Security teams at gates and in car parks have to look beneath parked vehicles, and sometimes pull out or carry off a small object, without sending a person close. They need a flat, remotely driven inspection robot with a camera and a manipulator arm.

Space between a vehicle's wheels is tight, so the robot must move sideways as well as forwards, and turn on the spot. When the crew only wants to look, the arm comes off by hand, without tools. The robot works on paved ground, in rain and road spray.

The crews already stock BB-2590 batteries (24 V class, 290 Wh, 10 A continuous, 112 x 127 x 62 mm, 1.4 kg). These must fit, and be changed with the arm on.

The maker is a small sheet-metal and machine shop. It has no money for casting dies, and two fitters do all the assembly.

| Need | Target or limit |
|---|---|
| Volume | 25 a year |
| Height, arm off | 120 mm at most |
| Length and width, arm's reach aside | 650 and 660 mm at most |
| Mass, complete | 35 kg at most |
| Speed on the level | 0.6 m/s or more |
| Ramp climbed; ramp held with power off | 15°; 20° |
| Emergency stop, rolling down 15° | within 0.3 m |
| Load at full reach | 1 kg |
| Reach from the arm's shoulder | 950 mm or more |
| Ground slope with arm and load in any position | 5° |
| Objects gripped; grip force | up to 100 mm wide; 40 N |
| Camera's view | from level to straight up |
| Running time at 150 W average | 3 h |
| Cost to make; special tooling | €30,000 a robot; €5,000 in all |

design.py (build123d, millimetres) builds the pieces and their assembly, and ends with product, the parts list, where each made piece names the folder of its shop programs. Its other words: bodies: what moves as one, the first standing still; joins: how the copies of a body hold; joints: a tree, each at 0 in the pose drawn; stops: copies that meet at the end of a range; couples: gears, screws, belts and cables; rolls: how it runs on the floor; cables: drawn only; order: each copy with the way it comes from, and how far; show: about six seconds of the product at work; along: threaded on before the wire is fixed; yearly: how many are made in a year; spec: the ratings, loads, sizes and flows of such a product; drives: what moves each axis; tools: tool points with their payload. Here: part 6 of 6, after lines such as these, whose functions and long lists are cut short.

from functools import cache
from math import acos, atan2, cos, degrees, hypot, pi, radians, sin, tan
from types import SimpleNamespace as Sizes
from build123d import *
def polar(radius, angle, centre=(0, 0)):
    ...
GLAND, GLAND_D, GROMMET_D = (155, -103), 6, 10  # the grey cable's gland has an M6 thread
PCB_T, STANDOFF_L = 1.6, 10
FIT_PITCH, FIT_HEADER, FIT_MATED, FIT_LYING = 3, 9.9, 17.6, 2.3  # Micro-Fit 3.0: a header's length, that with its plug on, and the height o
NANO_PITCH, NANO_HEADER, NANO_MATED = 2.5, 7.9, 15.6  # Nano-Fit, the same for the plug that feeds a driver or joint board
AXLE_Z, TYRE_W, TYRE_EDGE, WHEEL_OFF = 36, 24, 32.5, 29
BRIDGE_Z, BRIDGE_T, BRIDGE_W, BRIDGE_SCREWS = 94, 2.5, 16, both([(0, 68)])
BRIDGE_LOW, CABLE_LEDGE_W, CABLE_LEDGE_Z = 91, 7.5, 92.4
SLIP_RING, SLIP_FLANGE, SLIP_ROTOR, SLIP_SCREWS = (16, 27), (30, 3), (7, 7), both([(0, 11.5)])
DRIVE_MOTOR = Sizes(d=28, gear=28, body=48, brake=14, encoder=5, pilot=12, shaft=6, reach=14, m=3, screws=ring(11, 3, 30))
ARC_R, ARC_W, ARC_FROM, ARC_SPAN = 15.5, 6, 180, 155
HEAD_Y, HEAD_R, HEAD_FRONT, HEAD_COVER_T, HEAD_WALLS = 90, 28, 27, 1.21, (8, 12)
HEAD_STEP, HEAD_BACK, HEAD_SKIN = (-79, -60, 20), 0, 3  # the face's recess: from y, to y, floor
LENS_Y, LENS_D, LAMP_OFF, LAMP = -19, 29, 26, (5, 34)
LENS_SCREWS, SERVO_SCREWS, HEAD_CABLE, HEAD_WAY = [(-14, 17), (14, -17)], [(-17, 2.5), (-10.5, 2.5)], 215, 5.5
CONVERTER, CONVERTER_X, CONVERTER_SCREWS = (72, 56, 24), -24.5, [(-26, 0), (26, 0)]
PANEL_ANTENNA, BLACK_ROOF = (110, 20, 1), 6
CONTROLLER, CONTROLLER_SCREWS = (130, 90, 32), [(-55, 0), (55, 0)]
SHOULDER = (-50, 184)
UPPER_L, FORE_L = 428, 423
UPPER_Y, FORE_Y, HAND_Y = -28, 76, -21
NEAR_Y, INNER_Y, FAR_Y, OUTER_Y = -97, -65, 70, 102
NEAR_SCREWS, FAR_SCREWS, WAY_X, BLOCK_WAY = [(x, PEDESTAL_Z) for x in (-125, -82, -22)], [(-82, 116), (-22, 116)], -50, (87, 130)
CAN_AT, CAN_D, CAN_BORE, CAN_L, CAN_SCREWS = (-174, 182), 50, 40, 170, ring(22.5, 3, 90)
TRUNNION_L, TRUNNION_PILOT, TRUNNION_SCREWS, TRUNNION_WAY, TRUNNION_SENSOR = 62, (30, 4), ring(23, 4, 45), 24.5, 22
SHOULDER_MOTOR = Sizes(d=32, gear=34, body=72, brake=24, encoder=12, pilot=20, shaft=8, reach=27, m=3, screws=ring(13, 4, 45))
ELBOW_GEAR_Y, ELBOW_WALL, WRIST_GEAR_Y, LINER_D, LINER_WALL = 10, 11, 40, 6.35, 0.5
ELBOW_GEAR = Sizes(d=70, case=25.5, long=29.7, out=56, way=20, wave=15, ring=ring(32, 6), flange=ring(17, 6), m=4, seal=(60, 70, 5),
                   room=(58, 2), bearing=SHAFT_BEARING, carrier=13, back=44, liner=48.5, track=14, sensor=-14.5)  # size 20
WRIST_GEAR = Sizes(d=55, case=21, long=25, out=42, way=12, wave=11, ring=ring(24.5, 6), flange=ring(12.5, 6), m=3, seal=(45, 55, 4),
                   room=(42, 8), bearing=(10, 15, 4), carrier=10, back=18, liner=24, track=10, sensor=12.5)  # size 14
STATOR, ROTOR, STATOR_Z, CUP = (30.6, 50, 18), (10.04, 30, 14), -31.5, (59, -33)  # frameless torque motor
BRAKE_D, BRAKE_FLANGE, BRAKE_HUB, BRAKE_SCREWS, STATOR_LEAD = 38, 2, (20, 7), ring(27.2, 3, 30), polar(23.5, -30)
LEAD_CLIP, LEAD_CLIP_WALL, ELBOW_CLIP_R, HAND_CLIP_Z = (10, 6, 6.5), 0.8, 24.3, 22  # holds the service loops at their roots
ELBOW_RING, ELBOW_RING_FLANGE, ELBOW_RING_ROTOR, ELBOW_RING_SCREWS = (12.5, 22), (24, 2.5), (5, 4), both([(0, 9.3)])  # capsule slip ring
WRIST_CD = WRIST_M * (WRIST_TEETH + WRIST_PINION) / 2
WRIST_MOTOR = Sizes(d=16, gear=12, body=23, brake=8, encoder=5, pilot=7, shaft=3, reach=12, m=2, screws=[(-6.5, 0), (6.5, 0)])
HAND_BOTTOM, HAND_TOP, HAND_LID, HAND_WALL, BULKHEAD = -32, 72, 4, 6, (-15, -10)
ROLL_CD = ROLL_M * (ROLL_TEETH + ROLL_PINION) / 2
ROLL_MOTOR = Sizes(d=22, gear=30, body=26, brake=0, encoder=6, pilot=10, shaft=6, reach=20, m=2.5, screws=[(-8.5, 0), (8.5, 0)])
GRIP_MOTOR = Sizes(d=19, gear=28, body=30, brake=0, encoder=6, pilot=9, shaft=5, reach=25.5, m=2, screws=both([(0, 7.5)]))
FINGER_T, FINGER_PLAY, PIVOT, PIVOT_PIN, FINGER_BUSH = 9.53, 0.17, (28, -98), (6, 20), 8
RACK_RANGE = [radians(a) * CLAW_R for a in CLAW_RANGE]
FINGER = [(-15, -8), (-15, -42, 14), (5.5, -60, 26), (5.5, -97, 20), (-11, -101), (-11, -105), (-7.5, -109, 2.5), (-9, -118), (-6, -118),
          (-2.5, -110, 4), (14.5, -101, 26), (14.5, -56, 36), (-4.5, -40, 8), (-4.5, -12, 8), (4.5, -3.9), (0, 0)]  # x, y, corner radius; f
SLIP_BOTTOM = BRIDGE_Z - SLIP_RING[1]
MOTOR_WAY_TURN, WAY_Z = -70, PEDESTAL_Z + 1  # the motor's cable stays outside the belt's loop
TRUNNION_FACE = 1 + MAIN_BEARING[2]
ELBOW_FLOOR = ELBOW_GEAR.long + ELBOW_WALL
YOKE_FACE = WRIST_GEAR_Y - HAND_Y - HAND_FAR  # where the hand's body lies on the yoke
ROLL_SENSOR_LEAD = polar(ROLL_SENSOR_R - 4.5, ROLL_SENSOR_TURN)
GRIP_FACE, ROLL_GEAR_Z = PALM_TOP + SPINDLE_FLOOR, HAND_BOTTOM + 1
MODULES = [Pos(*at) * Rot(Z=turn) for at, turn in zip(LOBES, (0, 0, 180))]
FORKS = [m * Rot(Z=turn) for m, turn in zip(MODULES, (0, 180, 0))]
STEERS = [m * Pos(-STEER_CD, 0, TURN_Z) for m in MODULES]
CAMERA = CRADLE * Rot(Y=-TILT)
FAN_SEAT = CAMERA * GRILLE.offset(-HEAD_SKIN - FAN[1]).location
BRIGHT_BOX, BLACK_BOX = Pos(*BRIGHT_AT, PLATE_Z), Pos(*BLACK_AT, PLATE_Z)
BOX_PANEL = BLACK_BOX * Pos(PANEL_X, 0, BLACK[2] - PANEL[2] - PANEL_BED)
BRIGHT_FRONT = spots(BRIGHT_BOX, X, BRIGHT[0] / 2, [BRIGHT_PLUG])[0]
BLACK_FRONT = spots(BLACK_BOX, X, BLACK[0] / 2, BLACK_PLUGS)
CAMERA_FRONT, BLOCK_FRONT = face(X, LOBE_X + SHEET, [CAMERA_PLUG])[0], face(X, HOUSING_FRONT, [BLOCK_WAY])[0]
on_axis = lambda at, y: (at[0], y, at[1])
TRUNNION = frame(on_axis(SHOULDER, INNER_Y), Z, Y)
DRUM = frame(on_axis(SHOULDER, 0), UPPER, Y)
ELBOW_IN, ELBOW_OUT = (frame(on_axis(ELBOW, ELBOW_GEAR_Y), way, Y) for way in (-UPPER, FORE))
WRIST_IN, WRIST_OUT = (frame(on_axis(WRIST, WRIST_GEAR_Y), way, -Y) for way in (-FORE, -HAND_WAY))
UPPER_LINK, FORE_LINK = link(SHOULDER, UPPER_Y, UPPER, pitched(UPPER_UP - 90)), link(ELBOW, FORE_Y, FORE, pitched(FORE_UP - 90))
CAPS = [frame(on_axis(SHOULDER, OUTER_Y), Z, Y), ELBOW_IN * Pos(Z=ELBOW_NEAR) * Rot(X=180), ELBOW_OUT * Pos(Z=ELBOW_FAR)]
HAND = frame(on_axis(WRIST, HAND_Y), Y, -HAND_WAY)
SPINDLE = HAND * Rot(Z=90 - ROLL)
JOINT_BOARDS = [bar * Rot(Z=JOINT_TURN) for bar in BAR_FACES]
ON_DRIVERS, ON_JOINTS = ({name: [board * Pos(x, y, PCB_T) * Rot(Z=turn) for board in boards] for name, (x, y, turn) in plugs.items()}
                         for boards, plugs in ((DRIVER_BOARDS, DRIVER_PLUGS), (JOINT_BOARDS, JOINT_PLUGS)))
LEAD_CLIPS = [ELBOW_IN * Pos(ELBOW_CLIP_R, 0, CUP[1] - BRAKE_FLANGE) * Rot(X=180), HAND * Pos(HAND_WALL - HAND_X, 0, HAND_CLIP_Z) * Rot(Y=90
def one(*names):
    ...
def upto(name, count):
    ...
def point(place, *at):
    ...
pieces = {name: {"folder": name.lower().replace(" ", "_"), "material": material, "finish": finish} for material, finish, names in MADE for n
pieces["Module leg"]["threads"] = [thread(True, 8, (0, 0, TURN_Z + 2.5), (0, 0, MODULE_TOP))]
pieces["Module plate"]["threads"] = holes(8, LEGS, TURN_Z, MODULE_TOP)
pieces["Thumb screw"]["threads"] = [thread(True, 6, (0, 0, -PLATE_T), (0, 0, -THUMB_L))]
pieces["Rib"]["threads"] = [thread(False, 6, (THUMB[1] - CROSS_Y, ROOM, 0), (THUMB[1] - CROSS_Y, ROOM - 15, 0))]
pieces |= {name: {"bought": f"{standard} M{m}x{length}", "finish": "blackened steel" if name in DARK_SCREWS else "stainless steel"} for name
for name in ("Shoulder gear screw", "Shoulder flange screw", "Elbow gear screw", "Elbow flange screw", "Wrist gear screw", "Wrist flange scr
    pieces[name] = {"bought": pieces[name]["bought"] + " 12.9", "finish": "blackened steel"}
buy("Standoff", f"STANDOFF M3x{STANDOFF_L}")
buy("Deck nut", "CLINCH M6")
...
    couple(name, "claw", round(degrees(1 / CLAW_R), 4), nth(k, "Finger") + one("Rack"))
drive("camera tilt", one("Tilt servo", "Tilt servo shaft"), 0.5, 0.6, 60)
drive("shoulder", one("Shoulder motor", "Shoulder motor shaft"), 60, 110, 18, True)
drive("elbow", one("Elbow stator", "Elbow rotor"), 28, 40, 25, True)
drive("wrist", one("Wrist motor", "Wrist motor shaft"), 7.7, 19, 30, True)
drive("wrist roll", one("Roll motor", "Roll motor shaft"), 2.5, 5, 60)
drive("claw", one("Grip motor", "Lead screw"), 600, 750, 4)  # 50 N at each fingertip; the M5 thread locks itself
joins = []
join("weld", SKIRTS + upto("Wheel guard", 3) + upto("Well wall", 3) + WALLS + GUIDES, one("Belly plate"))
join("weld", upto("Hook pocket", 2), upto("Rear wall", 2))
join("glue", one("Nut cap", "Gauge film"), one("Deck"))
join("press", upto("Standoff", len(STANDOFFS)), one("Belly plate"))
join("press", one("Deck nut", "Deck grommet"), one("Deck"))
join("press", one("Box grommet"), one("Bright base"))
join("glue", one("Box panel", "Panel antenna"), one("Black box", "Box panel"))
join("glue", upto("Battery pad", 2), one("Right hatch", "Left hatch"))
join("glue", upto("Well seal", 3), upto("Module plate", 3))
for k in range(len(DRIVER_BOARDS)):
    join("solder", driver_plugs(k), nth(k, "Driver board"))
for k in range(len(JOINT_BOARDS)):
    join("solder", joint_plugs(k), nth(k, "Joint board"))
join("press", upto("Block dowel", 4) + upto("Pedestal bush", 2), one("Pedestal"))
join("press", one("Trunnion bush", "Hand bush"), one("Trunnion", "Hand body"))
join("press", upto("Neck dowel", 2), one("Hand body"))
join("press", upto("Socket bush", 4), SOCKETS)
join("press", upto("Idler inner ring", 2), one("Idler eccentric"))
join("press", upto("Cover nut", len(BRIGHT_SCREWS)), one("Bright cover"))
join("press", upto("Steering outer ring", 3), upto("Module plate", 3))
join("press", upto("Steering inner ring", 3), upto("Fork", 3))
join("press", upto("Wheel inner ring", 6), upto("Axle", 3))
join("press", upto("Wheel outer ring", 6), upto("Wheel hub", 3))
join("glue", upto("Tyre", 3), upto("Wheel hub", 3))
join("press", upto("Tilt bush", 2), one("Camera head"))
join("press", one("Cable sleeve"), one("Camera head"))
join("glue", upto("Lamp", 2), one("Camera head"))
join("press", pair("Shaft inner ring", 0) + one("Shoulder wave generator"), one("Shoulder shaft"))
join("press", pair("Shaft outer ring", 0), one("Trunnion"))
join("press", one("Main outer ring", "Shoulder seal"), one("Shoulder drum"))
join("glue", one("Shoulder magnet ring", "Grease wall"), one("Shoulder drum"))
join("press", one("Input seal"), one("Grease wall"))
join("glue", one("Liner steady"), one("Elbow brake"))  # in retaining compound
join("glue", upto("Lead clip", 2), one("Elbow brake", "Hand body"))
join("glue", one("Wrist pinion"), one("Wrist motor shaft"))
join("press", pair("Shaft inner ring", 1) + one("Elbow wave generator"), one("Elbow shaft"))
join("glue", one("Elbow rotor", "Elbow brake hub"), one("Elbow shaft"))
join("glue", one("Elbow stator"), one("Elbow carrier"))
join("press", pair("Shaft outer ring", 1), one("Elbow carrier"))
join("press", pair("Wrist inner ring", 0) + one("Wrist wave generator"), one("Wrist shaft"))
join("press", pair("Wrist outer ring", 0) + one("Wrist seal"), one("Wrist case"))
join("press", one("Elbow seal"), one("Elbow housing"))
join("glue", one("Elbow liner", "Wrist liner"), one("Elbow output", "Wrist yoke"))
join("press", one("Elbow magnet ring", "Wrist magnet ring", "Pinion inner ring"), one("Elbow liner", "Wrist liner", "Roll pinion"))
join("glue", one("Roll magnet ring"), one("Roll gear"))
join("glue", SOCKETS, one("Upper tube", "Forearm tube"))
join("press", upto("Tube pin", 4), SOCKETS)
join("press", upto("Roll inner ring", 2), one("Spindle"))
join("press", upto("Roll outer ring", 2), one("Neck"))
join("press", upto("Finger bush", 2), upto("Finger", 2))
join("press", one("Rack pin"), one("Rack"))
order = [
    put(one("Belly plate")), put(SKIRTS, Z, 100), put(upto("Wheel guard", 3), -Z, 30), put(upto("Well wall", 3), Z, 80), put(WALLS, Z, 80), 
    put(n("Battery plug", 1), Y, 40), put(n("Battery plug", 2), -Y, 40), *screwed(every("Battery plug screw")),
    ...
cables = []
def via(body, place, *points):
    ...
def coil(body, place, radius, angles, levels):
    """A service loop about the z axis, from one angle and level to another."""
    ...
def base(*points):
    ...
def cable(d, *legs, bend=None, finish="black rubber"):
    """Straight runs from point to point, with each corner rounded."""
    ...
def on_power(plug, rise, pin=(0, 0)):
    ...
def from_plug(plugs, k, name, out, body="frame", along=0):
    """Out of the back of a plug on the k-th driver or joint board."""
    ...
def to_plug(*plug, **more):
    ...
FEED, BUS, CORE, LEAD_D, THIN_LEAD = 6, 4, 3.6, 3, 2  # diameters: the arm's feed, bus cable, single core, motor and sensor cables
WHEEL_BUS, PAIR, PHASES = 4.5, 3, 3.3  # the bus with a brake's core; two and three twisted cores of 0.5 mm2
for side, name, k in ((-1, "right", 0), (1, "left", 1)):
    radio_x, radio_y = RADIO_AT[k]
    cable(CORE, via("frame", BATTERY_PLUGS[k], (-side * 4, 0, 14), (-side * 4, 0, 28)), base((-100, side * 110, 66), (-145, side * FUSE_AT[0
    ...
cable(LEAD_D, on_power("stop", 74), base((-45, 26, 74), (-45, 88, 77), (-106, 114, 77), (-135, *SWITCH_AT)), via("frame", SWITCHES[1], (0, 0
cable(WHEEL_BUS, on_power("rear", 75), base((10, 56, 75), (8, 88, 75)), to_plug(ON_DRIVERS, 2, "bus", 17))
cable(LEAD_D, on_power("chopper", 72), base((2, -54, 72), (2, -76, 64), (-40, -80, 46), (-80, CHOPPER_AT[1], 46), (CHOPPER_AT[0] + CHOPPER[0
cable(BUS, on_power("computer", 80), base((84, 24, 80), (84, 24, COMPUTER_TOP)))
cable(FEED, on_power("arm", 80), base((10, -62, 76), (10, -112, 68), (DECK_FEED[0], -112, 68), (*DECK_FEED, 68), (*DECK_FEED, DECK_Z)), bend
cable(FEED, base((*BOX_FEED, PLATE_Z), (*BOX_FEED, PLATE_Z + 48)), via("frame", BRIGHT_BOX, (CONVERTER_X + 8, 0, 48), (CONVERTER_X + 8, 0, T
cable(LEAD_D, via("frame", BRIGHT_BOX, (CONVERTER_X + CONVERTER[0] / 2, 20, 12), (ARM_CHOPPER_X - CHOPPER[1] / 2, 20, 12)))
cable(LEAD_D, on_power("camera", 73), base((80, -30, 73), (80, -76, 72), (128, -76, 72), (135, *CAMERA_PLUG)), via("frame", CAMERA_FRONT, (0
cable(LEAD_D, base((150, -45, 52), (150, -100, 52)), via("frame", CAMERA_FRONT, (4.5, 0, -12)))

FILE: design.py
for k, (corner, turn) in enumerate(zip(CORNERS, (132, 220, 222))):
    side, x, z = (1 if turn < 180 else -1), -BRIDGE_W / 2 - 1.8, CABLE_LEDGE_Z + 1.6
    cable(LEAD_D, via("frame", MODULES[k], (x, side * 11, z - 0.3), (x, side * 17, z), (x, side * 84, z), (*polar(114, turn), z - 2)), to_plug(ON_DRIVERS, k, "sensors", 32))
    cable(PAIR, via("frame", MODULES[k], (x - 3.4, side * 7, z - 0.3), (x - 3.4, side * 17, z), (x - 3.4, side * 80, z), (*polar(110, turn), z - 2)), to_plug(ON_DRIVERS, k, "motors", 28, along=FIT_PITCH))
    cable(LEAD_D, via("frame", STEERS[k], (-13.5, 40, -14.5), (-26, 40, -14.5)), base(*[[(80, -135, 72)], [(72, 200, 70), (84, 124, 72)], [(-92, 20, 68), (-112, 50, 72)]][k]),
          to_plug(ON_DRIVERS, k, "motors", 12, along=-FIT_PITCH))
    for d, x in ((PAIR, -1.6), (2.5, 1.6)):  # through the fork: the motor's pair, and the six cores of brake and encoder
        cable(d, via(f"{corner} fork", FORKS[k], (x, 0, SLIP_BOTTOM - SLIP_ROTOR[1]), (x, 0, 52), (x, 24, 52.5), (x, 36, AXLE_Z + DRIVE_MOTOR.d / 2)))

HEAD_HOLE = polar(ARC_R, HEAD_CABLE)
cable(LEAD_D, via("frame", CAMERA_FRONT, (0, 0, 26), (0, 0, 35)), base((232, -134, 42), (253, -134, 50)), via("camera", CAMERA, *[(HEAD_HOLE[0], y, HEAD_HOLE[1]) for y in (-110, -HEAD_Y, -48)], (-10, LENS_Y - 19, -8.9)))
cable(THIN_LEAD, via("camera", CAMERA, (-10, -30, 6), (-19, -30, 6), (-19, -46, 6), (-12, HEAD_WALLS[0] - HEAD_Y + 30, 3)))
cable(THIN_LEAD, via("camera", CAMERA, (-10, -8, 0), (-18, -8, 0), (-18, 36, 0)), via("camera", FAN_SEAT, (-6, 4, 0)))
for side in (-1, 1):
    cable(THIN_LEAD, via("camera", CAMERA, (-10, LENS_Y + side * 10, 14), (-18, LENS_Y + side * 10, 14), (-18, LENS_Y + side * LAMP_OFF, 14), (HEAD_FRONT - HEAD_SKIN - 5, LENS_Y + side * LAMP_OFF, 14)))

cable(LEAD_D, on_power("controller", 80), base((150, -20, 74), (*GLAND, 68), (*GLAND, 86), (*GLAND, 104), (*GLAND, 122), (152, -30, 134), (155, 22, 135), (187, 60, 134), (222, 104, 138), (216, 136, 143.5)), via("frame", BLACK_FRONT[0], (0, 0, 36)),
      bend=45, finish="#9a9a98 plastic")
cable(LEAD_D, via("frame", BLACK_FRONT[0], (0, 4.5, -12), (0, 4.5, -20)), via("frame", BLACK_BOX, (CONTROLLER[0] / 2, -36, 28)))
cable(LEAD_D, via("frame", BLACK_FRONT[1], (0, 0, -14), (0, 0, -22)), via("frame", BLACK_BOX, (CONTROLLER[0] / 2, 3, 26)))
cable(THIN_LEAD, via("frame", BOX_PANEL, (-PANEL_ANTENNA[0] / 2, 0, -1), (-PANEL_ANTENNA[0] / 2 - 8, 0, -8)), coil("frame", BLACK_BOX * Pos(X=-45), 24, (190, 520), (48, 40)),
      via("frame", BLACK_BOX, (-60, 0, 40), (-60, 0, CONTROLLER[2])))

cable(FEED, via("frame", BRIGHT_FRONT, (0, 0, -12), (0, 0, -26)), via("frame", BRIGHT_BOX, (CONVERTER_X + CONVERTER[0] / 2, -20, 20)))
cable(FEED, via("frame", BRIGHT_FRONT, (0, 0, 56), (0, 0, 80)), base((197, -142, 151), (174, -82, 147), (68, 14, 129), (12, 54, 130)), via("frame", BLOCK_FRONT, (-14, 0, 15)), bend=70)

HOLE_Z = SHOULDER[1] - TRUNNION_WAY
for column, d in ((-1, LEAD_D), (0, THIN_LEAD), (1, LEAD_D)):  # the socket's three twisted pairs: supply, CAN, supply
    along = FIT_PITCH * column
    cable(d, via("frame", BLOCK_FRONT, (along, -4.5, -12)), base(*[(WAY_X + 4.5, y, z) for y, z in ((BLOCK_WAY[0] + along, 126), (BLOCK_WAY[0] + along, 190 + along), (66, 190 + along))]),
          to_plug(ON_JOINTS, 0, "bus", 14, along=NANO_PITCH * column))
cable(BUS, from_plug(ON_JOINTS, 0, "link", 8), coil("frame", CAPS[0], 14.5, (0, 280), (-22, -29)), base((WAY_X - 1, BLOCK_WAY[0] + 4.5, 162), (WAY_X, BLOCK_WAY[0] + 4.5, 150), (WAY_X, BLOCK_WAY[0] + 4.5, WAY_Z)),
      base((WAY_X, -90, WAY_Z), (SHOULDER[0], -90, HOLE_Z)), via("frame", TRUNNION, (0, -TRUNNION_WAY, 17)),
      via("upper arm", DRUM, *[(*polar(28, a), INNER_Y + z) for a, z in ((-65, 42), (-20, 58), (20, 60), (60, 56))], (0, 17, UPPER_Y)),
      via("upper arm", UPPER_LINK, (0, 0, 52), (0, 0, 130)), coil("upper arm", UPPER_LINK, 20, (0, 720), (200, 300)), via("upper arm", UPPER_LINK, (0, 0, UPPER_L - 80), (0, 0, UPPER_L - 60)),
      via("upper arm", ELBOW_IN, (0, 25, UPPER_Y - ELBOW_GEAR_Y - 2.5)), to_plug(ON_JOINTS, 1, "bus", 6, "upper arm"))


def to_shoulder_motor(in_block, aside, turn, inside):
    """Down the far block, through pedestal and belt housing, and along the motor in its can; two cables lie side by side."""
    lead, end = (polar(SHOULDER_MOTOR.d / 2 + off, MOTOR_WAY_TURN + turn, CAN_AT) for off in (2, -0.5))
    return base(*[(WAY_X + in_block[0], BLOCK_WAY[0] + in_block[1], z) for z in (158, WAY_Z + 8)], *[(WAY_X + aside, y, WAY_Z) for y in (BLOCK_WAY[0] - 5, inside)],
                (-80, inside, 142), (-140, inside, 145), *[on_axis(lead, y) for y in (inside, -60, 30, 42)], on_axis(end, 52))


cable(PAIR, from_plug(ON_JOINTS, 0, "motors", 11), coil("frame", CAPS[0], 20, (10, -70), (-37, -35)), to_shoulder_motor((-4.2, 1), -3.6, -5.5, -87))
cable(LEAD_D, from_plug(ON_JOINTS, 0, "sensors", 12, along=-3), coil("frame", CAPS[0], 28, (-10, 270), (-30, -28)), to_shoulder_motor((-3.2, -3.2), 3.6, 5.5, -93))
cable(THIN_LEAD, from_plug(ON_JOINTS, 0, "sensors", 12, along=3), coil("frame", CAPS[0], 28, (-10, 250), (-33, -32)),
      base((WAY_X + 1, BLOCK_WAY[0] - 4, 157), (WAY_X + 1, BLOCK_WAY[0] - 4, 145), (WAY_X, BLOCK_WAY[0] - 2, WAY_Z + 3.2), (WAY_X, -84, WAY_Z + 3.2), (SHOULDER[0] + 2, -84, HOLE_Z + 1)),
      via("frame", TRUNNION, (-2, 1 - TRUNNION_WAY, 19), *[(*polar(20, a), 19) for a in (-140, 180, 140)], (-5, TRUNNION_SENSOR + 2, TRUNNION_FACE + 4)))


def round_brake(in_clip, radius, z, end):
    """Through the elbow's clip, so far out and up, then round the brake to this angle."""
    return via("upper arm", LEAD_CLIPS[0], *[(in_clip[0], y, in_clip[1]) for y in (4, -4)]) + coil("upper arm", ELBOW_IN, radius, (35, end), (z, z))


def in_elbow(*points):
    return via("upper arm", ELBOW_IN, *points)


PHASE_HOLE, HALL_HOLE = polar(1.4, 150, STATOR_LEAD), polar(1.9, -30, STATOR_LEAD)
cable(PHASES, in_elbow((*PHASE_HOLE, STATOR_Z), (*PHASE_HOLE, -37.5)), round_brake((-2.2, 2.6), 21.2, -36.9, 255), in_elbow((*polar(22.6, 295), -41.5)), to_plug(ON_JOINTS, 1, "motors", 3.5, "upper arm", FIT_PITCH))
cable(THIN_LEAD, in_elbow((*HALL_HOLE, STATOR_Z), (*HALL_HOLE, -37)), round_brake((0.8, 2), 23.8, -36.3, 245), coil("upper arm", ELBOW_IN, 28.5, (280, 375), (-42, -45)), to_plug(ON_JOINTS, 1, "sensors", 8, "upper arm", 3))
cable(THIN_LEAD, in_elbow((*polar(BRAKE_D / 2, -25), -40)), round_brake((0.8, 4.4), 20.6, -40, 285), to_plug(ON_JOINTS, 1, "motors", 4, "upper arm"))
cable(THIN_LEAD, in_elbow((5, ELBOW_GEAR.sensor, -ELBOW_GEAR.back - 3)), coil("upper arm", ELBOW_IN, 15, (-50, 185), (-47, -52)), coil("upper arm", ELBOW_IN, 15, (225, 375), (-54, -53)),
      to_plug(ON_JOINTS, 1, "sensors", 4, "upper arm", -3))
cable(2.5, from_plug(ON_JOINTS, 1, "link", 4, "upper arm"), coil("upper arm", JOINT_BOARDS[1] * Pos(1.5, 7.5), 7.5, (-80, 570), (PCB_T + 3, PCB_T + 9.5)),
      in_elbow((0, 0, -54), (0, 0, ELBOW_FLOOR - ELBOW_RING_ROTOR[1])))
cable(2.5, via("forearm", ELBOW_OUT, (*polar(ELBOW_RING[0] / 2, 170), ELBOW_FLOOR + ELBOW_RING[1] - 6)), coil("forearm", ELBOW_OUT, 13, (210, 560), (55, 50)), to_plug(ON_JOINTS, 2, "bus", 20, "forearm"))


def in_forearm(x, z):
    """Through the bushes at both ends of the tube, so far off their middles, and in a slack coil between them."""
    start = degrees(atan2(z, -x))
    return (via("forearm", ELBOW_OUT, *[(x, y, FORE_Y - ELBOW_GEAR_Y + z) for y in (20, 60)]) + coil("forearm", FORE_LINK, 14.5, (start, start + 1080), (115, 265))
            + via("forearm", WRIST_IN, (-x, 80, WRIST_WAY_Z - z), (-x, 50, WRIST_WAY_Z - z)))


def in_hand(*points):
    return via("hand", HAND, *points)


def round_hand(in_clip, end):
    """Through the hand's clip, so far above its middle, then on round the room over the bulkhead to this angle."""
    z = HAND_CLIP_Z + in_clip
    return coil("hand", HAND, 13.2, (-140, -220), (z, z)) + coil("hand", HAND, 13.2, (-260, end), (z + 2, z + 14))


WRIST_WAY_Z = WRIST_GEAR_Y - FORE_Y
cable(BUS, from_plug(ON_JOINTS, 2, "link", 14, "forearm"), via("forearm", ELBOW_OUT, (2, -4, 68)), in_forearm(-2, 0), via("forearm", WRIST_IN, (0, 0, WRIST_WAY_Z - 1), (0, 0, -20)),
      via("hand", WRIST_OUT, (0, 0, YOKE_FACE)), via("hand", HAND, (0, 11, 0)), coil("hand", HAND, 13, (150, 470), (1, 11)), via("hand", HAND, (-7, 5.5, 22), (-7, 5.5, 36)),
      to_plug(ON_DRIVERS, 3, "bus", 5, "hand"))
cable(LEAD_D, from_plug(ON_JOINTS, 2, "motors", 14, "forearm"), via("forearm", ELBOW_OUT, (22, -6, 54), (6, -9, 67)), in_forearm(2.2, 2),
      via("forearm", WRIST_IN, (-2.2, 10, WRIST_WAY_Z - 2), (0, WRIST_MOTOR.d / 2 - 0.5 - WRIST_CD, -57)))
cable(THIN_LEAD, from_plug(ON_JOINTS, 2, "sensors", 12, "forearm"), via("forearm", ELBOW_OUT, (12, 4, 65)), in_forearm(2.2, -2.2), via("forearm", WRIST_IN, (-2.2, 14, WRIST_WAY_Z + 2.2), (-3.5, 12, -WRIST_GEAR.back - 6)))
ROLL_TOP, GRIP_TOP = BULKHEAD[1] + ROLL_MOTOR.gear + ROLL_MOTOR.body, GRIP_FACE + GRIP_MOTOR.gear + GRIP_MOTOR.body + GRIP_MOTOR.encoder
cable(LEAD_D, in_hand((*polar(ROLL_MOTOR.d / 2, 80, (0, -ROLL_CD)), HAND_CLIP_Z + 4)), round_hand(2.4, -460), to_plug(ON_DRIVERS, 3, "motors", 7, "hand", -FIT_PITCH))
cable(THIN_LEAD, in_hand((*polar(ROLL_MOTOR.d / 2 - 4, 45, (0, -ROLL_CD)), ROLL_TOP + 3), (11, -18, ROLL_TOP + 2), (10, -18, HAND_CLIP_Z + 6), (0, -14.5, HAND_CLIP_Z)), round_hand(-0.3, -440),
      in_hand((-8, -16.5, 42), (-11, -19, 52)), to_plug(ON_DRIVERS, 3, "sensors", 3, "hand"))
cable(THIN_LEAD, in_hand((*ROLL_SENSOR_LEAD, BULKHEAD[0]), (*ROLL_SENSOR_LEAD, HAND_CLIP_Z - 6), (0, -14.5, HAND_CLIP_Z - 3)), round_hand(-2.7, -440),
      in_hand((-11, -16.5, 40), (-13.5, -19, 51)), to_plug(ON_DRIVERS, 3, "sensors", 4, "hand", 4))
cable(2.5, from_plug(ON_DRIVERS, 3, "motors", 7, "hand", FIT_PITCH), coil("hand", HAND * Pos(2, -2), 7.5, (-120, 560), (37, 9.5)), in_hand((-3, -8.5, 5), (-1, -7, -1.5), (0, 0, -6)),
      via("palm", SPINDLE, (0, 0, GRIP_TOP)))

FINGER_TIP = PIVOT[1] + min(q[1] for q in FINGER)

product = {
    "name": "Inspection robot with manipulator arm",
    "yearly": 25,
    "pieces": pieces, "bodies": bodies, "joins": joins, "joints": joints, "couples": couples, "drives": drives, "order": order, "cables": cables,
    "stops": [{"joint": "claw", "at": round(a, 2), "between": meeting} for a, meeting in zip(RACK_RANGE, (upto("Finger", 2), one("Rack pin", "Palm half")))],
    "rolls": {"along": [1, 0, 0], "wheels": [[f"{corner} wheel", f"Tyre-{k + 1}"] for k, corner in enumerate(CORNERS)]},
    # With its payload at full reach and the tyres outboard it stands on a slope of 33 degrees reaching forward, and of 7 reaching right back; with the tyres inboard, of 21 and 1.6.
    # So of a wheel's two headings for each way the controller takes the outboard one. From the absolute joint angles it works out the centre of mass with the rated payload.
    # The brakes stop the robot at 4 m/s2, so it drives at full speed only while that centre lies 0.45 of its height or more inside the three tyres: 0.66 as drawn or reaching
    # forward, 0.48 with the shoulder at 155 degrees and the forearm folded forward. Outside that (0.36 with the arm upright, 0.12 right back) it creeps at 50 mm/s, speeds up by
    # 0.5 m/s2 at most and turns no wheel inboard, and a stop by the brakes lifts a wheel by less than 1 mm. Nor does the arm go out there until the base has slowed to that speed.
    "tools": [{"on": "Palm half-1", "at": point(SPINDLE, 0, 0, FINGER_TIP + 20), "payload_kg": 1}],
    "show": [
        {"move": {"roll": 150, "camera tilt": 70, "claw": 8.5}, "seconds": 1.2},
        {"move": {"shoulder": -22, "elbow": -33, "wrist": 33, "wrist roll": -54}, "seconds": 1.6},
        {"move": {"claw": -3}, "seconds": 0.6},
        {"move": {"shoulder": 30, "elbow": -10, "wrist": 70, "wrist roll": 90, "camera tilt": 0}, "seconds": 1.6},
        {"move": {f"{corner} steering": 90 for corner in CORNERS}, "seconds": 1},
    ],
    "spec": {"grams": 28500, "volts": 24, "watts": 150, "run_hours": 3,
             "loads": [{"joint": d["joint"], "newton_metres": d["rated"]} for d in drives if d["brake"]]},
}
